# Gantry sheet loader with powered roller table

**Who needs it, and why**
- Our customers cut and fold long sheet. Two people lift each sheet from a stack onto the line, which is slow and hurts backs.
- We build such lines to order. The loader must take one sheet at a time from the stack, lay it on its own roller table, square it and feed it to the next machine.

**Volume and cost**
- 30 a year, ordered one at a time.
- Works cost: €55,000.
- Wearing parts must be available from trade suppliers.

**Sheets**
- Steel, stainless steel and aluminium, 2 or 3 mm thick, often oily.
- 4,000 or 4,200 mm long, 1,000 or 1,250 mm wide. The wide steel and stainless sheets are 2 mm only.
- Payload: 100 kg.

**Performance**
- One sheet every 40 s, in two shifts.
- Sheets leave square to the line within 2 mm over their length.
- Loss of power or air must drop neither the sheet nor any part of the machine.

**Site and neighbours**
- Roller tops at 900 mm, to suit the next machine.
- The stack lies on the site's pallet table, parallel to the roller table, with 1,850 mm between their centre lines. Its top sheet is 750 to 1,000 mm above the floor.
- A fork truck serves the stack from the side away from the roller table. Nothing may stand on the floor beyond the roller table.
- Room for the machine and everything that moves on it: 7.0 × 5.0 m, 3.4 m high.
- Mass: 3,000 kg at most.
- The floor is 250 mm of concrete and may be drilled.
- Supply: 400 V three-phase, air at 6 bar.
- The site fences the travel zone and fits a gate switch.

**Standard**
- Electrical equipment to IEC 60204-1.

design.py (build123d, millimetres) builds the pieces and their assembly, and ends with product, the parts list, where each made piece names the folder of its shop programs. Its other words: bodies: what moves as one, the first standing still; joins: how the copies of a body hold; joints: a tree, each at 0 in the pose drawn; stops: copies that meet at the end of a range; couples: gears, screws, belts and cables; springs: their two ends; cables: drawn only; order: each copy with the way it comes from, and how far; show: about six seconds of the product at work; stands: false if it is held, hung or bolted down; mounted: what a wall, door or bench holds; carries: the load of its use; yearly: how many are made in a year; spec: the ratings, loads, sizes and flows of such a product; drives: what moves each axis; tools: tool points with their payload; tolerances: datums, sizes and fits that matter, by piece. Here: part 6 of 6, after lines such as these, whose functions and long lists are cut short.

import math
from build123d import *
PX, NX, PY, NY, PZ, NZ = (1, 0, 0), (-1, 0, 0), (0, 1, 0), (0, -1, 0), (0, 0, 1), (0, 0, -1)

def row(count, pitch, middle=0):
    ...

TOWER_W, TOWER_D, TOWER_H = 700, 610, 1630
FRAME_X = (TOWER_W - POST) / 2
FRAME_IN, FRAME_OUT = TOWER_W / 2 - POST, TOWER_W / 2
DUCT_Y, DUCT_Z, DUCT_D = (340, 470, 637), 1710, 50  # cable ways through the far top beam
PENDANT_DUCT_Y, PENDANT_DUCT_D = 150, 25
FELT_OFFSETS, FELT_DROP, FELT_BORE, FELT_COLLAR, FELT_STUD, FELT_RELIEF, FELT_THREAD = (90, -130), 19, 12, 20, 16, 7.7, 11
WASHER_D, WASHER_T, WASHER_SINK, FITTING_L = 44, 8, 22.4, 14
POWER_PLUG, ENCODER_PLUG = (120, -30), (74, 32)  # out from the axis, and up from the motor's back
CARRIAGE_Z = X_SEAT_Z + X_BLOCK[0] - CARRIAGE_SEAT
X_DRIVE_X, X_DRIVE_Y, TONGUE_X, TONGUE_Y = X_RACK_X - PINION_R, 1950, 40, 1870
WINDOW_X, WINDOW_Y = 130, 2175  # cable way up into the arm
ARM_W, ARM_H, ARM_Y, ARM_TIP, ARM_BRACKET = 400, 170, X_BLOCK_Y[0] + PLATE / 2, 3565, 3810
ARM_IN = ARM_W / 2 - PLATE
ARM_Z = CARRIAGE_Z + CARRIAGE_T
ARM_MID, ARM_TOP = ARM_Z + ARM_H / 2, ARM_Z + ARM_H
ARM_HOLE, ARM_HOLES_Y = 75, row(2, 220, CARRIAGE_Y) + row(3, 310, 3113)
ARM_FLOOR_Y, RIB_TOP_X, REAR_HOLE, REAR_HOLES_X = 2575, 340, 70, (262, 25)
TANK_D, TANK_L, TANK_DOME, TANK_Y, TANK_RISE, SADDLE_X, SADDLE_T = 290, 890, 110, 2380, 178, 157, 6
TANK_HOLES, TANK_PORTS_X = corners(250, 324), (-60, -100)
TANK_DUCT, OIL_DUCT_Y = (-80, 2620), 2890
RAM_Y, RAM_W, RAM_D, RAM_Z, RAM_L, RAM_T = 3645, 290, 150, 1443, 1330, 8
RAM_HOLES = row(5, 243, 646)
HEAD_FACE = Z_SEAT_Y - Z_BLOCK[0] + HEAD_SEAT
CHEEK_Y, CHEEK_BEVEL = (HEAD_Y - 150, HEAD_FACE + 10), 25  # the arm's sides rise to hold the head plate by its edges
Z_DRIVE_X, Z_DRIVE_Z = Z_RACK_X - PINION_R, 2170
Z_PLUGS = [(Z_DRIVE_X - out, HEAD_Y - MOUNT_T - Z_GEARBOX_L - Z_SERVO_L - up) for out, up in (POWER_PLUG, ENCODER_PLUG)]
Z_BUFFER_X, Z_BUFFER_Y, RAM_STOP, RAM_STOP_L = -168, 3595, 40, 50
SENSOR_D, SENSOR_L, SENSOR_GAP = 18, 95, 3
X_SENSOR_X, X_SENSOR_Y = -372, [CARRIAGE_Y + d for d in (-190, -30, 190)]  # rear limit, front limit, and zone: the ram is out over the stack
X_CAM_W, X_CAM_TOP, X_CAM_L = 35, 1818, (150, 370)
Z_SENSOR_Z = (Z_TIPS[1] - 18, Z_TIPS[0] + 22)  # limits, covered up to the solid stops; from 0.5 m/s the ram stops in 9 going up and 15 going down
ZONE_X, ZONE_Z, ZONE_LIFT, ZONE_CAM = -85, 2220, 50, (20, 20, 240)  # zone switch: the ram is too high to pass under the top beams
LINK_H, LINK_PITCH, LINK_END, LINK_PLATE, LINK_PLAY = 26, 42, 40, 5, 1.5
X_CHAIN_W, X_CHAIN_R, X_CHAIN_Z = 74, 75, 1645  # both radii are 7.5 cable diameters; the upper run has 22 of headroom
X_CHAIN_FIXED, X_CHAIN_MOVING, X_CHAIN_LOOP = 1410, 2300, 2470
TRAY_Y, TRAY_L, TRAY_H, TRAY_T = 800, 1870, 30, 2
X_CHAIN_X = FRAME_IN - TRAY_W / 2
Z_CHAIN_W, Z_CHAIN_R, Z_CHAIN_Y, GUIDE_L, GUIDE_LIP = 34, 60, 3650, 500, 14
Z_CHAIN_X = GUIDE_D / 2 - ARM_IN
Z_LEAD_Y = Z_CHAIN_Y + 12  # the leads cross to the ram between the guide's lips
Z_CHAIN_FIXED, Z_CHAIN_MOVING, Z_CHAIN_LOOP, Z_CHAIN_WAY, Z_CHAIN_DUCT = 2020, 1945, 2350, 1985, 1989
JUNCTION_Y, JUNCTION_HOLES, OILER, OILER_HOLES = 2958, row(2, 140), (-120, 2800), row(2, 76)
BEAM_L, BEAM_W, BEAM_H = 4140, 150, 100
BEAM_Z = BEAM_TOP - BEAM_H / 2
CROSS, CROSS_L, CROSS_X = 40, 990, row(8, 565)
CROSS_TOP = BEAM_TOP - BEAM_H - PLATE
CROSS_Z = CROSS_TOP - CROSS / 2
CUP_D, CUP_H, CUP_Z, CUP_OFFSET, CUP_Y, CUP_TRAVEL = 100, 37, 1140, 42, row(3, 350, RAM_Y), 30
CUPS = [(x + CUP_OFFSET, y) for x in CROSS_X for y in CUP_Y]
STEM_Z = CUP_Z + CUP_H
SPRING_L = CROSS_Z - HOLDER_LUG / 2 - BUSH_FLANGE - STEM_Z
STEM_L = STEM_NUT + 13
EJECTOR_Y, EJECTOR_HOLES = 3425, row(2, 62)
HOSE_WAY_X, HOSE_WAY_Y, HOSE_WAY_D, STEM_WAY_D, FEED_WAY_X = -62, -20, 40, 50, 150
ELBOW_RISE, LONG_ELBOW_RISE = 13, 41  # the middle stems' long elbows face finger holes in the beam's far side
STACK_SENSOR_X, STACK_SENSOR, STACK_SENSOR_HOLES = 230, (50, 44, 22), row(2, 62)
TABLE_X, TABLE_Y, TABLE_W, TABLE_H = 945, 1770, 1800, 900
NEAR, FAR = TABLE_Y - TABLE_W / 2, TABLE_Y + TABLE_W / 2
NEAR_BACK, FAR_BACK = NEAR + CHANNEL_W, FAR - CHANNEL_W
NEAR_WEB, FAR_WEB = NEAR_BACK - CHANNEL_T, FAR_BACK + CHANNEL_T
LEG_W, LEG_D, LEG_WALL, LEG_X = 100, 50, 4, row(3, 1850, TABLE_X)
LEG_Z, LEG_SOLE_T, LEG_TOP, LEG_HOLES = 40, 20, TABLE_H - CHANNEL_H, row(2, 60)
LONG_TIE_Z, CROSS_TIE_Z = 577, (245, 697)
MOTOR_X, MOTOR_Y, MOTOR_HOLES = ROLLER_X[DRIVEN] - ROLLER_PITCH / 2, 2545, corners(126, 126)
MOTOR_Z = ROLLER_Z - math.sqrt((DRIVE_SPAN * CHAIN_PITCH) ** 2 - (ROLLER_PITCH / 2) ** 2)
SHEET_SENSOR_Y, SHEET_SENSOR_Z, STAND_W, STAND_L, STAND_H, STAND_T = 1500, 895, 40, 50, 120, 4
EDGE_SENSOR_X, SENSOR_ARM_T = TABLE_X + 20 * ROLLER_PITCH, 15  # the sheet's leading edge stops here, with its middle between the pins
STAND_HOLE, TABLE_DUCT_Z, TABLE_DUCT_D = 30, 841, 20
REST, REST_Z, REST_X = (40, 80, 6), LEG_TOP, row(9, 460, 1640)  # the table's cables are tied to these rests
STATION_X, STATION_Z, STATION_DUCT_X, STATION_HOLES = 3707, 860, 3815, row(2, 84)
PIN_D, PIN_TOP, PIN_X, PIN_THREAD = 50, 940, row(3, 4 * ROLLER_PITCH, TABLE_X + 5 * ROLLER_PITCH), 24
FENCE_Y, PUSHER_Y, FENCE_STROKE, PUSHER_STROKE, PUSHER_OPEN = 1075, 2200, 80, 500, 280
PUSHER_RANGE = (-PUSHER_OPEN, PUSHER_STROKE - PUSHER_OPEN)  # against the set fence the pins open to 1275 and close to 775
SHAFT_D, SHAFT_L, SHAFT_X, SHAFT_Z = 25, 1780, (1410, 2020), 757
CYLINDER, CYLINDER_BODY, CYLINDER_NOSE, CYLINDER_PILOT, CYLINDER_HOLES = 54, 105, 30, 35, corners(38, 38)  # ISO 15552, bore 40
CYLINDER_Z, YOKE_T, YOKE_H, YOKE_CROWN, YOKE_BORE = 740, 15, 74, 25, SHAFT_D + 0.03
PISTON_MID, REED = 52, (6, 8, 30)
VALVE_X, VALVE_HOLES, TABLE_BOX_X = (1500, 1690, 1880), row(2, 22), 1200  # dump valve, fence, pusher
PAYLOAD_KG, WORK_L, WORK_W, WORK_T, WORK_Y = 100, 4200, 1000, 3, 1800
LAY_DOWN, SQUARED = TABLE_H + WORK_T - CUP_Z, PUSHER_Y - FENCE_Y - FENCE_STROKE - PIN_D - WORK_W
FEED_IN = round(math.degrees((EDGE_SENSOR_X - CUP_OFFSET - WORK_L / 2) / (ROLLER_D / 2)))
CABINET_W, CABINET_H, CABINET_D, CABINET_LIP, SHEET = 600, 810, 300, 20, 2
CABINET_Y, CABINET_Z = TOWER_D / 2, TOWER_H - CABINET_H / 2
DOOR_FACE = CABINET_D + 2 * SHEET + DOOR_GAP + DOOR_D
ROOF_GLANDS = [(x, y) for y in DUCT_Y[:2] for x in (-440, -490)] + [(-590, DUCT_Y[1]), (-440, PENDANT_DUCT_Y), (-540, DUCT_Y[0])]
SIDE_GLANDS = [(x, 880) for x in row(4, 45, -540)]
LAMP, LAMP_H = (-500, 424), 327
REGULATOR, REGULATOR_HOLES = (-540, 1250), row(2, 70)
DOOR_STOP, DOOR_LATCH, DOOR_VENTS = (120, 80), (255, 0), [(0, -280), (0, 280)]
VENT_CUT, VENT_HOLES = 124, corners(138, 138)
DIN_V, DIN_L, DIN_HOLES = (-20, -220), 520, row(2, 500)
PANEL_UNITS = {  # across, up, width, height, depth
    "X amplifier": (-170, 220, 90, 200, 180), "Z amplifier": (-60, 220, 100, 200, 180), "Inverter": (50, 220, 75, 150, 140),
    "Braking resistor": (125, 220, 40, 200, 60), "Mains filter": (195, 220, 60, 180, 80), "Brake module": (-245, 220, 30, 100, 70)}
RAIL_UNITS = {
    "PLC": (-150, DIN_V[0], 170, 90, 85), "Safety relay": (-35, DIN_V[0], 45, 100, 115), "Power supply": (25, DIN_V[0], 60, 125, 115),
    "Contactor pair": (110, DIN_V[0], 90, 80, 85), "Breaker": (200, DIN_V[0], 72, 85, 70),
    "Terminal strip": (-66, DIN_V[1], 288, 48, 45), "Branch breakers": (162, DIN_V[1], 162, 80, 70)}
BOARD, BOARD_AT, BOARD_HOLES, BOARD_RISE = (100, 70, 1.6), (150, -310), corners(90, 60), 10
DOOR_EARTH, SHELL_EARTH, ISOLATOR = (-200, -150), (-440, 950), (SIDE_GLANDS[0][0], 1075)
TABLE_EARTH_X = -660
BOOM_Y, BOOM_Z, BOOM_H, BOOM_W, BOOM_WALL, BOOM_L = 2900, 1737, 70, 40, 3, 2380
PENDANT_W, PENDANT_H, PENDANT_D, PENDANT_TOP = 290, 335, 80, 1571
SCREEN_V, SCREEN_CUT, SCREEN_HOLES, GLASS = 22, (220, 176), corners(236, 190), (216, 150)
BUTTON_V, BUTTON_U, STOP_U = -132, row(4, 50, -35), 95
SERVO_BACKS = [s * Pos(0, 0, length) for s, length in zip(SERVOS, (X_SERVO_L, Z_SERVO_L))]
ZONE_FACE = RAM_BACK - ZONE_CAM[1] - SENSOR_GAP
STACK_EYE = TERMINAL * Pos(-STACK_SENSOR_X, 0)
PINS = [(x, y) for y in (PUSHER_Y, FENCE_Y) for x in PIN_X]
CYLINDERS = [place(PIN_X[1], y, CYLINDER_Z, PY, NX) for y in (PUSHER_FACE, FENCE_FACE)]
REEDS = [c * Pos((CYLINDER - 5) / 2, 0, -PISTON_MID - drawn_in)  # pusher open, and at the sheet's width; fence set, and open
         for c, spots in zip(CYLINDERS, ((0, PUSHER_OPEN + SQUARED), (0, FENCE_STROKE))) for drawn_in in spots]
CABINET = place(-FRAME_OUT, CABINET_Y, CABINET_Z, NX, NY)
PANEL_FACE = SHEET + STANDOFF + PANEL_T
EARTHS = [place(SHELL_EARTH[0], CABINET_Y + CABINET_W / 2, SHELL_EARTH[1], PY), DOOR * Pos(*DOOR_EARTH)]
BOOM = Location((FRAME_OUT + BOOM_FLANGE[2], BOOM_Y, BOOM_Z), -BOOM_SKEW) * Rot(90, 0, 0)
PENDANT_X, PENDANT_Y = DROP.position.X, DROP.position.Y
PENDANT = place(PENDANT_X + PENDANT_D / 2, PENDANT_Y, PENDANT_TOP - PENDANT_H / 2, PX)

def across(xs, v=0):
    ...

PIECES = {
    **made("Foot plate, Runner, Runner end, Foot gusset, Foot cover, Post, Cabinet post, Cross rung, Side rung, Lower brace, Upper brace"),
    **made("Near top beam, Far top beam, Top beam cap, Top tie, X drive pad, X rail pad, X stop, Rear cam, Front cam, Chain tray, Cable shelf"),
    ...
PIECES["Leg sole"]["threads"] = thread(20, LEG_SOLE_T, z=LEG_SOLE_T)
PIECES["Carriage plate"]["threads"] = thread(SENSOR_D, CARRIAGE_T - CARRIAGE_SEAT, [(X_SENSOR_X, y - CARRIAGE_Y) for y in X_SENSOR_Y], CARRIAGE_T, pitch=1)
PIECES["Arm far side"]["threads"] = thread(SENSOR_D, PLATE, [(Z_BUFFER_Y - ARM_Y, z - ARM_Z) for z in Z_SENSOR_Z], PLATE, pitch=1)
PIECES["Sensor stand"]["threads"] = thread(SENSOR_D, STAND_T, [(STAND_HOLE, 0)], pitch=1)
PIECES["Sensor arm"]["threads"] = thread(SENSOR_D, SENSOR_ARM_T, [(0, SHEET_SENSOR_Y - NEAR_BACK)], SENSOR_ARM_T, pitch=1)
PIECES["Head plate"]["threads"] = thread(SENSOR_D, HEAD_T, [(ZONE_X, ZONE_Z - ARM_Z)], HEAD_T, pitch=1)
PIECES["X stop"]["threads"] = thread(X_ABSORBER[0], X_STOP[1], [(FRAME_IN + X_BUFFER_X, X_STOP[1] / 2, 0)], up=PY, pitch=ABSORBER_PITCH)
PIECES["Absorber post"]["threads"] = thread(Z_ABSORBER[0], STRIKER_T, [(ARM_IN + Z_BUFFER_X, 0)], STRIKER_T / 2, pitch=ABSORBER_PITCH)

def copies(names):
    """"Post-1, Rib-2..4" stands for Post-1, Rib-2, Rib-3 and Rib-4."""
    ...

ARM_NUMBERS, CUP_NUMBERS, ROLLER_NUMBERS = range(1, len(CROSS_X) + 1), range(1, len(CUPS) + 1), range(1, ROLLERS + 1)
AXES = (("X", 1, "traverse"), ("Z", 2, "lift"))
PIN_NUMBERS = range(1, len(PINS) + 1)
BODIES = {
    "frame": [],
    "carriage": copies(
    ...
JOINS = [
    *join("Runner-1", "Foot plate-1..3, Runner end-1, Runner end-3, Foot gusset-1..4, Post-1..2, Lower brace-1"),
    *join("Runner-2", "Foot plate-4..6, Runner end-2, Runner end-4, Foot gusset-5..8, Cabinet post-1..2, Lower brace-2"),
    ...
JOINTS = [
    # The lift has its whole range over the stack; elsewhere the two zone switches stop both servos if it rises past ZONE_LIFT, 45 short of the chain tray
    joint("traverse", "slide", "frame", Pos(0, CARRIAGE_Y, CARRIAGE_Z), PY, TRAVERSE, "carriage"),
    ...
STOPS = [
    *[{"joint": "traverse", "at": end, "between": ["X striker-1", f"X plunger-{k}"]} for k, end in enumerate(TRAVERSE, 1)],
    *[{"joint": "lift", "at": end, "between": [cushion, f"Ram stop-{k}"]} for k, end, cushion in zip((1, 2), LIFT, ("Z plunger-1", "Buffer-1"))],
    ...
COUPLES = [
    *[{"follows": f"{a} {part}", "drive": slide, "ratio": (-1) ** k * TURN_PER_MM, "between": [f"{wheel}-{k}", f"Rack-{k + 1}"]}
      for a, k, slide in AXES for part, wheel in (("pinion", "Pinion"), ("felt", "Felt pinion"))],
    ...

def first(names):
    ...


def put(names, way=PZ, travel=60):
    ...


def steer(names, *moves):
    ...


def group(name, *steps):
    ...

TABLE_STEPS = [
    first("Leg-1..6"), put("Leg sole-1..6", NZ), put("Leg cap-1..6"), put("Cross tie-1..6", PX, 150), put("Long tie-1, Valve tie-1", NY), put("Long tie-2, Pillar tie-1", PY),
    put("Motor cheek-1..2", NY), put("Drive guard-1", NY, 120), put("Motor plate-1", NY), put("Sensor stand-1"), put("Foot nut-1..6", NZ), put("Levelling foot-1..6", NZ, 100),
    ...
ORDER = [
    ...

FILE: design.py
    group("cup arms", first("Cup holder-1..24"), put("Stem bush-1..24", NZ), put("Cross arm-1..8", PY, 1000), put("Holder screw-1..24", NX),
          put("Tube plug-1..8", PY), put("Tube plug-9..16", NY), put("Cup stem-1..24", NZ), put("Stem nut-1..24"), put("Stem nut-25..48"),
          put("Cup spring-1..24", NZ, 120), put("Cup-1..24", NZ), put("Hose elbow-1..16, Long elbow-1..8, Ejector-1..8"), put("Ejector screw-1..16")),
    group("suction beam", first("Suction beam-1"), put("Suction beam cap-1", PX), put("Suction beam cap-2", NX), put("Beam flange-1"), put("Clamp pad-1..20", NZ),
          put("Dowel-1..2"), put("Feed grommet-1..10", PY), put("Beam grommet-1..8", NZ), put(["@cup arms"], NZ),
          put("Clamp strap-1..16", NZ, 50), put("Clamp screw-1..32", NZ), put("Valve terminal-1, Stack sensor-1", PY), put("Valve terminal screw-1..2, Stack sensor screw-1..2", PY)),
    put(["@suction beam"], NZ), put("Flange washer-1..8"), put("Flange screw-1..8"),
    put("Tank-1, Lubricator-1"), put("Tank screw-1..4, Lubricator screw-1..2", PZ, 30), put("Junction box-1", NX), put("Junction box screw-1..2", NX),
    put("Z chain fixed run-1, Z chain bend-1, Z chain moving run-1", PZ, 900), put("Fixed link screw-3..4, Lug screw-1..2", PY, 200), put("Service lock-1", NX),
    group("table", *TABLE_STEPS), put(["@table"], PY, 1800),
    put("Door bumper-1, Bond washer-2", NY), put("Bond screw-2", NY), put("Bond washer-1", PY), put("Bond screw-1", PY),
    group("cabinet", first("Cabinet shell-1"), put("Cabinet floor-1", NZ), put("Cabinet roof-1"), put("Cabinet frame-1", NX), put("Hinge pin-1..2", PY),
          put("Gland-1..7"), put("Lamp pole-1, Lamp lens-1"), put("Gland nut-1..7, Gland nut-12", NZ), put("Gland-8..10, Air regulator-1, Earth screw-1", PY),
          put("Regulator screw-1..2", PY), put("Gland nut-8..10, Regulator nut-1..2, Toothed washer-1", NY), put("Earth nut-1", NY), put("Air elbow-1", NX), put("Air plug-1")),
    put(["@cabinet"], NX), put("Standoff-1..4", NX, 350),
    group("panel", first("Mounting panel-1"), put("X amplifier-1, Z amplifier-1, Inverter-1, Braking resistor-1, Mains filter-1, Brake module-1, DIN rail-1..2", NX),
          put("Unit screw-1..12, DIN rail screw-1..4", NX), put([f"{name}-1" for name in RAIL_UNITS], NX),
          put("Board pillar-1..4", NX), put("Relay board-1", NX), put("Board screw-1..4", NX)),
    put(["@panel"], NX, 350), put("Panel screw-1..4", NX, 350), put("Mains inlet-1, Isolator-1", PY), put("Gland nut-11, Panel nut-4", NY),
    group("door", first("Cabinet door-1"), put("Door end-1"), put("Door end-2", NZ), put("Cabinet frame-2", PX), put("Hinge socket-1..2", PY), put("Door seal-1", PX),
          put("Earth screw-2, Filter fan-1, Outlet filter-1", NX), put("Stop button-2, Stop button head-2", NX),
          put("Latch body-1, Latch spindle-1", NX), put("Vent screw-1..8, Panel nut-2..3, Toothed washer-2", PX), put("Earth nut-2", PX), put("Latch cam-1", PX), put("Latch screw-1", PX)),
    steer(["@door"], (0, 0, 25), (0, 15, 0), (-100, 0, 0)),  # it is hung on its pins open, then shut and latched
    group("boom", first("Boom-1"), put("Boom flange-1", NX), put("Elbow back-1", PX), put("Elbow cheek-1", BOOM.z_axis.direction),
          put("Elbow cheek-2", -BOOM.z_axis.direction), put("Boom drop-1", NZ), put("Pendant neck-1", NZ)),
    put(["@boom"], PX), put("Boom screw-1..4", PX),
    group("pendant", first("Pendant case-1"), put("Pendant roof-1"), put("Pendant floor-1", NZ), put("Pendant frame-1", NX), put("Handle-1", NY), put("Handle screw-1..2", PY)),
    put(["@pendant"], NZ), put("Neck screw-1..4, Neck grommet-1", NZ), put("Touch panel-1, Touch gasket-1, Touch glass-1", PX), put("Push button-1..3, Mode switch-1", PX), put("Stop button-1, Stop button head-1", PX),
    put("Touch panel screw-1..4, Push button nut-1..4, Panel nut-1", NX, 120), put("Pendant cover-1", NX), put("Cover screw-1..4", NX),
]


# ---- Cables and hoses

POWER, CONTROL, HOSE, EARTH = "black rubber", "dark grey plastic", "#8fa9bd plastic", "#8fb030 plastic"


def cable(d, finish, *route):
    """From corner to corner, bent at four diameters or at a corner's fourth number. A body's name holds for the corners after it."""
    knees = []
    for item in route:
        if isinstance(item, str):
            body = item
        else:
            x, y, z, radius = (*item, 4 * d)[:4]
            knees.append((body, Vector(x, y, z), radius))
    ways = [(b[1] - a[1]).normalized() for a, b in zip(knees, knees[1:])]
    through = []
    for (body, knee, radius), before, after in zip(knees, ways[:1] + ways, ways + ways[-1:]):
        setback = radius * math.tan(math.radians(before.get_angle(after)) / 2)
        for point, way in ((knee - before * setback, before), (knee + after * setback, after)):
            if not through or (point - Vector(through[-1][1])).length > 0.5:
                through.append([body, [round(c, 2) for c in point], [round(c, 4) for c in way]])
    return {"d": d, "finish": finish, "through": through}


def walk(start, *moves):
    """Corners of a run: each move names the coordinates that change."""
    points = [dict(zip("xyz", start))]
    for move in moves:
        points.append({**points[-1], **move})
    return [tuple(p.values()) for p in points]


def within(frame, points):
    return [tuple((frame * Pos(p)).position) for p in points]


def wire(d, finish, start, *moves):
    """Inside the cabinet, in its own coordinates."""
    return cable(d, finish, "frame", *within(CABINET, walk(start, *moves)))


def door_lead(finish, u, on_door, start, *moves):
    """Along the door, across its hinge side, and back to the terminal strip at u."""
    return cable(4, finish, "door", *within(CABINET, on_door), "frame", *within(CABINET, walk(start, *moves, to(z=110), to(x=u, y=DIN_V[1]), to(z=PANEL_FACE + 45))))


def top_of(name, side=1):
    _, v, _, h, _ = {**PANEL_UNITS, **RAIL_UNITS}[name]
    return v + side * h / 2

def x_chain(lane, y, z, turn, level, *moves):
    """From a duct at y, z across to its lane, round the chain's bend and up through the carriage's window to a level in the arm."""
    x, upper = X_CHAIN_X + lane, X_CHAIN_Z + 2 * X_CHAIN_R
    return [*walk((x, y, z), to(y=TRAY_Y - 80), to(y=TRAY_Y + 80, z=X_CHAIN_Z), to(y=X_CHAIN_FIXED)),
            "X chain", *[(x, X_CHAIN_LOOP + X_CHAIN_R, height, X_CHAIN_R) for height in (X_CHAIN_Z, upper)],
            "carriage", *walk((x, X_CHAIN_MOVING, upper), to(y=WINDOW_Y + turn), to(x=RISER_X), to(z=level), *moves)]


def from_roof(gland, z, lane, *rest, start=None):
    x, y = ROOF_GLANDS[gland]
    return ["frame", *(start or [(x, y, CABINET_Z + top_of("X amplifier"))]), (x, y, z), *x_chain(lane, y, z, *rest)]


def z_chain(side):
    """In through the arm's far side, over the chain's bend, down inside the ram and out to the valve terminal."""
    x, back = Z_CHAIN_X + 6 * side, Z_CHAIN_Y + 2 * Z_CHAIN_R
    return [*walk((OUTSIDE_X, back, Z_CHAIN_WAY - 7 * side), to(x=x), to(z=Z_CHAIN_FIXED + LINK_END)),
            "Z chain", *[(x, y, Z_CHAIN_LOOP + Z_CHAIN_R, Z_CHAIN_R) for y in (back, Z_CHAIN_Y)],
            "ram", *walk((x, Z_CHAIN_Y, Z_CHAIN_MOVING), to(y=Z_LEAD_Y, z=RAM_Z + RAM_HOLES[1] + 7 * side - 5), to(x=20 * side), to(z=RAM_Z + RAM_HOLES[0]),
                         to(y=RAM_Y + 170), to(x=90 * side, z=BEAM_Z), to(y=RAM_Y + BEAM_W / 2 + 42))]


def ejector_line(d, finish, x, lane):
    """From the valve terminal along the inside of the beam and down to one cross arm's ejector."""
    s, level = math.copysign(1, x), BEAM_Z + 8 * (abs(x) // (CROSS_X[1] - CROSS_X[0]) - 1.5)
    return cable(d, finish, "ram", *walk(
        (100 * s, RAM_Y + 103 + 6 * lane, level), to(x=s * (FEED_WAY_X + 6 * lane)), to(y=RAM_Y + 45 + 5 * lane), to(x=x + HOSE_WAY_X + 8 * s * lane),
        to(y=RAM_Y + HOSE_WAY_Y - 5), to(z=CROSS_Z + 3), to(y=RAM_Y - 90), to(y=EJECTOR_Y + 8 + 8 * s * lane, z=CROSS_TOP + 18 - 5 * lane), to(x=x - 13)))


def vacuum_hoses(arm, x):
    stem, z = x + CUP_OFFSET, STEM_Z + STEM_L + ELBOW_RISE
    near = walk((stem, CUP_Y[0] + 21, z), to(y=CUP_Y[0] + 40), to(x=stem + 35, y=EJECTOR_Y - 12), to(x=x + 13))
    middle = walk((stem, RAM_Y + 21, STEM_Z + STEM_L + LONG_ELBOW_RISE), to(y=RAM_Y + 125), to(x=stem + 50, z=CROSS_Z), to(y=RAM_Y - 100), to(y=EJECTOR_Y, z=z + 10), to(x=x + 13))
    far = walk((stem, CUP_Y[2] - 21, z), to(y=CUP_Y[2] - 60), to(x=stem + 35, y=RAM_Y + 130, z=CROSS_Z), to(y=RAM_Y - 100), to(y=EJECTOR_Y + 12, z=z), to(x=x + 13))
    return [cable(6, HOSE, f"cup {3 * arm + k - 2}", points[0], "ram", *points[1:]) for k, points in enumerate((near, middle, far))]


def to_table(gland, u, lane, *moves):
    """From the terminal strip through a side gland and the near side rail, then along the table."""
    x, z = SIDE_GLANDS[gland]
    return ["frame", *walk((-FRAME_OUT - 45, CABINET_Y - u, CABINET_Z + STRIP_LOW), to(z=z), to(x=x), to(y=TOWER_D + 60), to(y=NEAR - 60, z=TABLE_DUCT_Z), to(y=NEAR_BACK + lane),
                           to(x=REST_X[0] - 60, z=REST_Z + REST[2] + 5), *moves)]


def cylinder_port(k, depth):
    return tuple((CYLINDERS[k] * Pos(CYLINDER / 2 + 16, 0, -depth)).position)


def from_cylinder(start, lane, layer, *moves):
    """Along the cylinders to the near yoke, along that under the guide shaft, and down behind its pillar."""
    return ["frame", *walk(start, to(x=PIN_X[1] - 80 - 8 * lane), to(x=PIN_X[1] - 150, y=TIE_FACE + 56 + 8 * lane, z=CYLINDER_Z - 20 + 6 * layer), to(x=SHAFT_X[0] - 65 - 6 * lane + 6 * layer), *moves)]


to = dict
RISER_X, OUTSIDE_X, BOX_X = WINDOW_X - 30, -ARM_W / 2 - 62, -ARM_W / 2 - 22
X_PLUGS = [(SERVO_BACKS[0] * Pos(out, 0, up)).position for out, up in (POWER_PLUG, ENCODER_PLUG)]
TANK_PORT = (TANK_Y + TANK_D / 2 + 20, ARM_TOP + TANK_RISE)
STRIP_HIGH, STRIP_LOW = top_of("Terminal strip"), top_of("Terminal strip", -1)
TIE_FACE, TIE_TOP, LEG_SHADE = NEAR + LEG_D, CROSS_TIE_Z[1] + LEG_D / 2, TABLE_X - LEG_W / 2
BRAKE_U = PANEL_UNITS["Brake module"][0]
LOOP_FRONT, LOOP_BACK = DOOR_FACE - 36, 190  # the door's leads hang slack between these depths, and so follow its whole swing
Z_SENSOR_LEADS = [[(-RAM_W / 2 - RAM_STOP - SENSOR_GAP - SENSOR_L, Z_BUFFER_Y, z)] for z in Z_SENSOR_Z] + [[(ZONE_X, ZONE_FACE - SENSOR_L, ZONE_Z), to(y=CHEEK_Y[0] - 30)]]

MOVING_CABLES = [
    cable(10, POWER, *from_roof(0, DUCT_Z - 9, 27, -31, 2042, to(y=2660), to(x=Z_PLUGS[0][0], y=2940), to(y=Z_PLUGS[0][1]), to(z=Z_DRIVE_Z - 17))),  # W1
    cable(7, CONTROL, *from_roof(1, DUCT_Z + 5, 10.5, -13, 2025, to(y=2700), to(x=Z_PLUGS[1][0], y=2900), to(y=Z_PLUGS[1][1]), to(z=Z_DRIVE_Z - 14))),  # W2
    cable(6, POWER, *from_roof(6, DUCT_Z + 14, 18, -21, 2054, to(y=2660), to(x=Z_PLUGS[0][0] + 11, y=2940), to(y=Z_PLUGS[0][1]), to(z=Z_DRIVE_Z - 17),  # W34
                               start=walk((-FRAME_OUT - 70, CABINET_Y - BRAKE_U, CABINET_Z + top_of("Brake module")), to(z=TOWER_H - 50), to(x=ROOF_GLANDS[6][0]), to(y=DUCT_Y[0])))),
    cable(10, POWER, *from_roof(2, DUCT_Z - 12, 1, -3, 2003, to(x=REAR_HOLES_X[1] - 10), to(y=X_PLUGS[0].Y), to(z=X_PLUGS[0].Z), to(x=X_DRIVE_X - 17))),  # W3
    cable(7, CONTROL, *from_roof(3, DUCT_Z, -8.5, 8, 1988, to(x=REAR_HOLES_X[1] + 8), to(y=X_PLUGS[1].Y), to(z=X_PLUGS[1].Z), to(x=X_DRIVE_X - 14))),  # W4
    cable(8, CONTROL, *from_roof(4, DUCT_Z + 12, -17, 18, 1978, to(x=-140), to(y=ARM_HOLES_Y[2]), to(x=BOX_X), to(y=JUNCTION_Y - 60),  # W5
                                 start=walk((-FRAME_OUT - 60, DUCT_Y[1], CABINET_Z + top_of("PLC")), to(z=CABINET_Z + 70), to(x=ROOF_GLANDS[4][0])))),
    cable(8, CONTROL, "carriage", *walk((BOX_X, JUNCTION_Y + 60, Z_CHAIN_WAY + 7), to(y=JUNCTION_Y + 120), to(x=OUTSIDE_X, y=JUNCTION_Y + 300)), *z_chain(-1)),  # W6
    *[cable(4, CONTROL, "carriage", *walk((X_SENSOR_X, y, X_CAM_TOP + SENSOR_GAP + SENSOR_L), to(z=ARM_MID + 7 * k), to(y=ARM_HOLES_Y[k // 2]),  # W7 to W9
                                          to(x=20 - ARM_IN), to(y=ARM_HOLES_Y[2]), to(x=BOX_X), to(y=JUNCTION_Y - 60))) for k, y in enumerate(X_SENSOR_Y)],
    *[cable(4, CONTROL, "carriage", *walk(*lead, to(x=OUTSIDE_X - 45), to(y=JUNCTION_Y, z=port), to(x=-ARM_W / 2 - 45)))  # W10 to W12
      for lead, port in zip(Z_SENSOR_LEADS, row(3, 24, ARM_MID))],
    cable(4, CONTROL, "ram", *walk((STACK_EYE * Pos(0, STACK_SENSOR[1] / 2, 12)).position, to(z=BEAM_Z + 44), to(x=80), to(z=BEAM_Z + 26))),  # W35
    *[ejector_line(4, CONTROL, x, -1) for x in CROSS_X],  # W13 to W20
]

TABLE_CABLES = [
    cable(10, POWER, *to_table(2, -150, 34, to(x=TABLE_X + 37), to(y=NEAR + 150, z=TIE_TOP + 6), to(y=MOTOR_Y - 235), to(x=MOTOR_X + 95), to(z=MOTOR_Z + 48))),  # W21
    cable(8, CONTROL, *to_table(1, -120, 46, to(x=LEG_SHADE - 28), to(z=LONG_TIE_Z + 25), to(x=TABLE_BOX_X - 60))),  # W22
    cable(6, CONTROL, *to_table(3, -180, 23, to(x=LEG_X[2]), to(z=TIE_TOP + 4), to(y=FAR - LEG_D - 5), to(z=LEG_TOP + 15),  # W23
                                to(x=LEG_X[2] + 200, y=FAR_BACK - 28, z=LEG_TOP + 4), to(x=STATION_DUCT_X - 120), to(x=STATION_DUCT_X, z=TABLE_DUCT_Z - 4), to(y=FAR_WEB + 26), to(x=STATION_X + 34))),
    cable(4, CONTROL, "frame", *walk((TABLE_X, SHEET_SENSOR_Y, SHEET_SENSOR_Z - SENSOR_L), to(z=TIE_TOP + 25), to(x=LEG_SHADE - 8), to(z=CROSS_TIE_Z[1]), to(y=TIE_FACE + 22),  # W24
                                     to(z=LONG_TIE_Z), to(x=TABLE_BOX_X - 60))),
    cable(4, CONTROL, "frame", *walk((EDGE_SENSOR_X, SHEET_SENSOR_Y, SHEET_SENSOR_Z - SENSOR_L), to(z=LEG_TOP - 45), to(y=SHEET_SENSOR_Y - 120, z=LEG_TOP - 4), to(y=TIE_FACE + 4),  # W25
                                     to(x=EDGE_SENSOR_X - 60), to(x=REST_X[-1] + 60, z=REST_Z + REST[2] + 3), to(x=LEG_SHADE - 15), to(z=LONG_TIE_Z - 10), to(x=TABLE_BOX_X - 120, y=TIE_FACE + 22), to(x=TABLE_BOX_X - 60))),
    *[cable(4, CONTROL, "frame", *walk((TABLE_BOX_X + 60, TIE_FACE + 5 + 6 * k, LONG_TIE_Z - 34), to(x=x - 80), to(z=LONG_TIE_Z - 16))) for k, x in enumerate(VALVE_X)],  # W36, W26, W27
    *[cable(4, CONTROL, *from_cylinder((reed * Pos(REED[0], 0)).position, 3 - k, -1, to(z=LONG_TIE_Z + 30 - 7 * k), to(x=TABLE_BOX_X + 85, y=TIE_FACE + 30), to(x=TABLE_BOX_X + 60)))  # W37 to W40
      for k, reed in enumerate(REEDS)],
]

PENDANT_CABLES = [
    cable(8, CONTROL, "frame", *within(PENDANT, walk((0, SCREEN_V, -30), to(z=-68), to(y=95), to(y=145, z=-PENDANT_D / 2))), (PENDANT_X, PENDANT_Y, BOOM_Z),  # W28
          *walk(BOOM.position, to(x=FRAME_X), to(y=PENDANT_DUCT_Y), to(x=ROOF_GLANDS[5][0]), to(z=CABINET_Z + 105), to(y=CABINET_Y - RAIL_UNITS["Safety relay"][0]), to(z=CABINET_Z + top_of("Safety relay")))),
    *[cable(3, CONTROL, "frame", *within(PENDANT, walk((u, BUTTON_V, -2 * d), to(z=-62), to(y=-45), to(z=-30)))) for u, d in [(STOP_U, 22), *across(BUTTON_U, 16)]],  # W29 to W33
]

CABINET_WIRES = [
    wire(10, POWER, (-268, SIDE_GLANDS[0][1] - CABINET_Z + 6.5, -FRAME_OUT - ISOLATOR[0]), to(y=ISOLATOR[1] - CABINET_Z - 7.2)),  # inlet to isolator
    wire(10, POWER, (-256, ISOLATOR[1] - CABINET_Z, -FRAME_OUT - ISOLATOR[0]), to(x=200), to(z=55), to(y=top_of("Breaker", -1))),  # isolator to breaker
    wire(10, POWER, (200, top_of("Breaker"), 65), to(y=top_of("Mains filter", -1))),  # breaker to filter
    wire(8, POWER, (178, top_of("Mains filter", -1), 70), to(y=80), to(x=100), to(y=top_of("Contactor pair"))),  # filter to contactors
    wire(8, POWER, (120, top_of("Contactor pair", -1), 55), to(y=top_of("Branch breakers"))),  # contactors to branch breakers
    wire(8, POWER, (88, top_of("Branch breakers", -1), 64), to(y=-305), to(x=0, z=51), to(y=STRIP_LOW)),  # branch breakers to terminals
    *[wire(7, POWER, (u - 25, DIN_V[1], PANEL_FACE + 45), to(z=245), to(y=v - h / 2 + 16), to(z=PANEL_FACE + depth + 10)) for u, v, _, h, depth in list(PANEL_UNITS.values())[:3]],  # drives' supplies
    wire(7, POWER, (70, top_of("Inverter", -1) + 16, PANEL_FACE + 150), to(z=215), to(y=DIN_V[1]), to(z=PANEL_FACE + 45)),  # inverter's output to terminals
    wire(6, POWER, (-18, top_of("Z amplifier"), 78), to(y=360), to(x=125), to(y=top_of("Braking resistor"))),
    wire(6, POWER, (222, top_of("Breaker"), 45), to(y=75), to(x=25), to(y=top_of("Power supply"))),
    *[wire(6, CONTROL, (u, top_of(name, -1), 45), to(y=STRIP_HIGH)) for name, u in (("Power supply", 25), ("PLC", -150), ("Safety relay", -35), ("Contactor pair", 70))],
    *[wire(6, CONTROL, (u, top_of("PLC"), 81), to(y=top_of("X amplifier", -1))) for u in (-200, -95)],  # pulses, enable and safe torque off
    wire(4, CONTROL, (-50, top_of("Safety relay"), 95), to(y=70), to(x=BRAKE_U - 6), to(y=top_of("Brake module", -1))),  # the brake's 24 V, and the module's feedback
    wire(4, CONTROL, (-60, top_of("Z amplifier", -1), 92), to(y=85), to(x=BRAKE_U + 6), to(y=top_of("Brake module", -1))),  # safe brake control
    wire(6, CONTROL, (-75, top_of("PLC"), 72), to(y=95), to(x=50), to(y=top_of("Inverter", -1))),
    *[wire(5, CONTROL, (52 + 18 * s, STRIP_LOW, PANEL_FACE + BOARD_RISE + 4.2), to(y=STRIP_LOW - 22), to(x=u), to(y=BOARD_AT[1]), to(x=BOARD_AT[0] + s * (BOARD[0] / 2 - 2)))
      for s, u in ((-1, -14), (1, 225))],  # relay board, in and out
    wire(4, CONTROL, (CABINET_Y - LAMP[1], CABINET_H / 2 + LAMP_H - 90, -FRAME_OUT - LAMP[0]), to(y=60), to(z=60), to(y=top_of("PLC"))),
    wire(4, EARTH, (-260, SIDE_GLANDS[0][1] - CABINET_Z, -FRAME_OUT - ISOLATOR[0]), to(x=-90), to(z=45), to(y=STRIP_LOW)),  # inlet to earth terminal
    wire(4, EARTH, (-284, SHELL_EARTH[1] - CABINET_Z, -FRAME_OUT - SHELL_EARTH[0]), to(x=-245), to(y=DIN_V[1], z=45), to(x=-210)),
    cable(4, EARTH, "frame", *walk((EARTHS[0] * Pos(5, 0, 3)).position, to(x=-FRAME_OUT - 20, y=TOWER_D + 3), to(x=-FRAME_X - 4.25))),  # shell to frame
    cable(4, EARTH, "frame", *walk((EARTHS[0] * Pos(0, 5, 3)).position, to(z=TABLE_H + 20), to(x=TABLE_EARTH_X, y=NEAR - 90, z=TABLE_H),  # shell to table
                                   to(y=NEAR - 20, z=TABLE_DUCT_Z), to(y=NEAR_WEB - 5.6))),
    door_lead(CONTROL, -160, walk((DOOR_STOP[0] - 7.2, DOOR_STOP[1], LOOP_FRONT), to(x=-250), to(y=20)), (-232, -60, LOOP_BACK)),  # stop button
    door_lead(EARTH, -178, walk((*DOOR_EARTH, DOOR_FACE - 16), to(z=LOOP_FRONT), to(x=-240, y=-190), to(y=-265)), (-240, -265, LOOP_BACK), to(y=-180)),  # door's earth
    door_lead(CONTROL, -140, walk((-VENT_CUT / 2 + 0.5, DOOR_VENTS[0][1], LOOP_FRONT), to(x=-250), to(y=-330)), (-250, -330, LOOP_BACK), to(y=-240)),  # fan
]

HOSES = [
    cable(10, HOSE, "frame", *walk((REGULATOR[0] + 27, DUCT_Y[2], REGULATOR[1]), to(x=-FRAME_OUT - 50), to(z=DUCT_Z)),  # regulator to tank
          *x_chain(-27, DUCT_Y[2], DUCT_Z, 30, 1955, to(x=TANK_PORTS_X[0]), to(y=TANK_DUCT[1]), to(z=TANK_PORT[1]), to(y=TANK_PORT[0]))),
    cable(10, HOSE, "carriage", *walk((TANK_PORTS_X[1], *TANK_PORT), to(y=TANK_DUCT[1]), to(z=Z_CHAIN_WAY - 7), to(y=ARM_HOLES_Y[4]), to(x=OUTSIDE_X)), *z_chain(1)),  # tank to valve terminal
    *[ejector_line(6, HOSE, x, 1) for x in CROSS_X],
    *[hose for arm, x in zip(ARM_NUMBERS, CROSS_X) for hose in vacuum_hoses(arm, x)],
    cable(8, HOSE, "frame", *walk((REGULATOR[0] + 27, DUCT_Y[2], REGULATOR[1] - 16), to(x=REGULATOR[0] + 70), to(z=ISOLATOR[1]),  # regulator to table
                                  to(x=SIDE_GLANDS[0][0], y=NEAR - 60, z=TABLE_DUCT_Z), to(y=TIE_FACE + 60), to(x=REST_X[0] - 60, z=REST_Z + REST[2] + 4.5),
                                  to(x=LEG_SHADE - 45), to(z=LONG_TIE_Z), to(x=VALVE_X[0] - 36), to(y=TIE_FACE + 22))),
    *[cable(6, HOSE, "frame", *walk((a + 28, TIE_FACE + 22, LONG_TIE_Z - 5), to(y=TIE_FACE + 47), to(x=b - 36), to(y=TIE_FACE + 22))) for a, b in zip(VALVE_X, VALVE_X[1:])],  # dump valve to pin valves
    *[cable(6, HOSE, *from_cylinder(cylinder_port(k, depth), lane, 1, to(z=LONG_TIE_Z + 12), to(x=VALVE_X[2 - k] + u), to(y=TIE_FACE + 22)))  # valves to cylinders
      for lane, (k, depth, u) in enumerate(((1, CYLINDER_BODY + FENCE_STROKE - 16, -12), (1, 16, 8), (0, CYLINDER_BODY + PUSHER_STROKE - 16, -12), (0, 16, 8)))],
    *[cable(4, HOSE, "carriage", *walk((OILER[0] + u, OILER[1] + 30, ARM_TOP + 20), to(y=OIL_DUCT_Y), to(z=ARM_Z + 25), *moves)) for u, *moves in (  # oil to the felt pinions
        (-6, to(x=REAR_HOLES_X[1], y=2700), to(y=2170), to(y=2120, z=ARM_MID - 26), to(y=X_DRIVE_Y + FELT_OFFSETS[0]), to(x=X_DRIVE_X), to(z=CARRIAGE_Z + FELT_STUD + FITTING_L)),
        (6, to(y=3100), to(x=Z_DRIVE_X, y=3380, z=Z_DRIVE_Z + FELT_OFFSETS[1]), to(y=HEAD_FACE - FELT_STUD - FITTING_L)))],
]

product = {
    "name": "Cantilever gantry sheet loader with roller table",
    "yearly": 30,
    "pieces": PIECES, "bodies": BODIES, "joins": JOINS, "joints": JOINTS, "stops": STOPS, "couples": COUPLES,
    "springs": [{"copy": f"Cup spring-{k}", "from": ["ram", [x, y, STEM_Z + SPRING_L]], "to": [f"cup {k}", [x, y, STEM_Z]]} for k, (x, y) in zip(CUP_NUMBERS, CUPS)],
    "drives": [
        {"joint": "traverse", "by": ["X stator-1", "X rotor-1"], "rated": 1900, "peak": 5700, "speed": 1000},
        {"joint": "lift", "by": ["Z stator-1", "Z rotor-1"], "rated": 5500, "peak": 13000, "speed": 500, "brake": True},  # the amplifier is limited to the gearbox's peak
        {"joint": "feed", "by": ["Gearmotor-1", "Gearmotor shaft-1"], "rated": 60, "peak": 100, "speed": 560},
        {"joint": "pusher", "by": ["Pusher cylinder-1", "Pusher rod-1"], "rated": 440, "peak": 630, "speed": 100},
        {"joint": "fence", "by": ["Fence cylinder-1", "Fence rod-1"], "rated": 520, "peak": 750, "speed": 100}],
    "tools": [{"on": "Suction beam-1", "at": [CUP_OFFSET, RAM_Y, CUP_Z], "payload_kg": PAYLOAD_KG}],
    # Rails. 400 V three-phase, 20 A: inlet, isolator, breaker, filter, two contactors in series, a branch breaker for each drive, terminals, drives.
    #   Earth goes to its own screw on shell, door, frame and table, and in each motor's cable.
    #   24 V, 10 A: the power supply, fed ahead of the contactors, then a fuse terminal for each branch; it bears about 5 A.
    #   Air, 6 bar: nipple, regulator, tank, valve terminal, ejectors; the regulator's second outlet feeds the dump valve, and that the pin valves.
    # Z servo, 8 A, 24 A peak: Z amplifier with braking resistor, W1 (4 x 1.5). Its encoder: W2.
    # Z brake, 0.9 A: the safety relay's delayed contacts, brake module, W34 (2 x 0.75). The Z amplifier works both of the module's switches, so a trip shuts the brake
    #   at once, without the PLC; the varistor lets it close in its rated time. A stuck switch bars the reset, and the lift pulls against the shut brake at each start.
    # X servo, 5.5 A, 17 A peak: X amplifier with built-in braking resistor, W3 (4 x 1.5). Its encoder: W4. Both amplifiers take pulses from the PLC.
    #   The traverse is set to 0.6 m/s and every stop to a ramp of 2.5 m/s2, so that an oily sheet doesn't slide on its cups.
    # Gearmotor, 1.9 A: inverter, W21 (4 x 1.5). Sheet and leading-edge sensors: PLC, W22, table box, W24 and W25.
    # Pin valves: the safety relay's instant contacts, relay board (K1 opens both, K2 shuts the pusher, K3 sets the fence), W22, W26 and W27. Dump valve: the same contacts, W22, W36.
    #   Reed switches: PLC, W22, W37 to W40. No sheet is laid down until both rows of pins are open, or fed on until both are shut.
    # Limit switches: the amplifiers' overtravel inputs, W5, carriage box, W7, W8, W10 and W11. Zone switches, whose edges are also the homes: W9 and W12;
    #   unless the carriage is out or the ram is low, they open the inputs for "in" and "up", without the PLC.
    # Vacuum and blow-off valves, pressure and vacuum switches: RS-485 in W5 and W6, valve terminal, W13 to W20. Stack sensor: the same, W35; the lift creeps the last 30.
    #   Below 5 bar at the pressure switch the PLC lays the sheet down: on the table if that is clear and its pins are open, otherwise back on the stack.
    #   The Z amplifier weighs each pick just above the stack. A second sheet adds 30% to its torque; then alternate arms blow off and flex the sheet until it drops.
    # Stop buttons, two channels each: safety relay, by W28 and W29 (pendant), W23 (table) and a door lead. At once it vents both cylinders and ramps the drives down;
    #   the brake shuts at standstill, and after 0.5 s torque, contactors and the brake's supply go off. The vacuum stays.
    #   The fence that the site puts round the travel zone has its gate switch in the same loop
    # Touch panel, push buttons and mode switch (in set-up the axes move at 33 mm/s, and only while a button is held): W28, W30 to W33.
    # Fan: 24 V terminals, a door lead. Lamp: a PLC output.
    "cables": MOVING_CABLES + TABLE_CABLES + PENDANT_CABLES + CABINET_WIRES + HOSES,
    "order": ORDER,
    # Each datum strip is clamped straight on its pad, and the dowel holes are drilled and reamed through both
    "tolerances": {"together": [[f"{a} drive pad", f"{a} datum strip"] for a, _, _ in AXES]},
    "show": [  # pick from the stack, carry, lay down, feed to the edge sensor, square, and feed on between the pins
        {"move": {"lift": -300, "pusher": -60}, "seconds": 0.7}, {"move": {"lift": 0, "pusher": -120}, "seconds": 0.7},
        {"move": {"traverse": WORK_Y - RAM_Y, "pusher": PUSHER_RANGE[0]}, "seconds": 3.4},
        {"move": {"lift": LAY_DOWN}, "seconds": 0.6}, {"move": {"lift": 0}, "seconds": 0.6},
        {"move": {"traverse": 0, "feed": FEED_IN}, "seconds": 6.5, "steady": True},
        {"move": {"pusher": SQUARED, "fence": FENCE_STROKE}, "seconds": 2.8},
        {"move": {"feed": FEED_IN + 540, **{f"pin {k}": 540 if y == PUSHER_Y else -540 for k, (_, y) in zip(PIN_NUMBERS, PINS)}}, "seconds": 1, "steady": True}],
    "carries": [{"on": ["Suction beam-1"], "newtons": 9.81 * PAYLOAD_KG}],
    "stands": False, "mounted": copies("Foot plate-1..6, Anchor-1..6"),
    "spec": {"grams": 2600000,
             "volts": 400, "watts": 6000,
             # The cups' passages carry a vacuum of 0.6 bar, not a pressure
             "flows": [{"of": "air", "bar": 0.6, "in": [*CUPS[0], CUP_Z + 20], "out": [CUPS[0][0], CUPS[0][1] + 15, STEM_Z + STEM_L + ELBOW_RISE], "bore": 2}]},
}
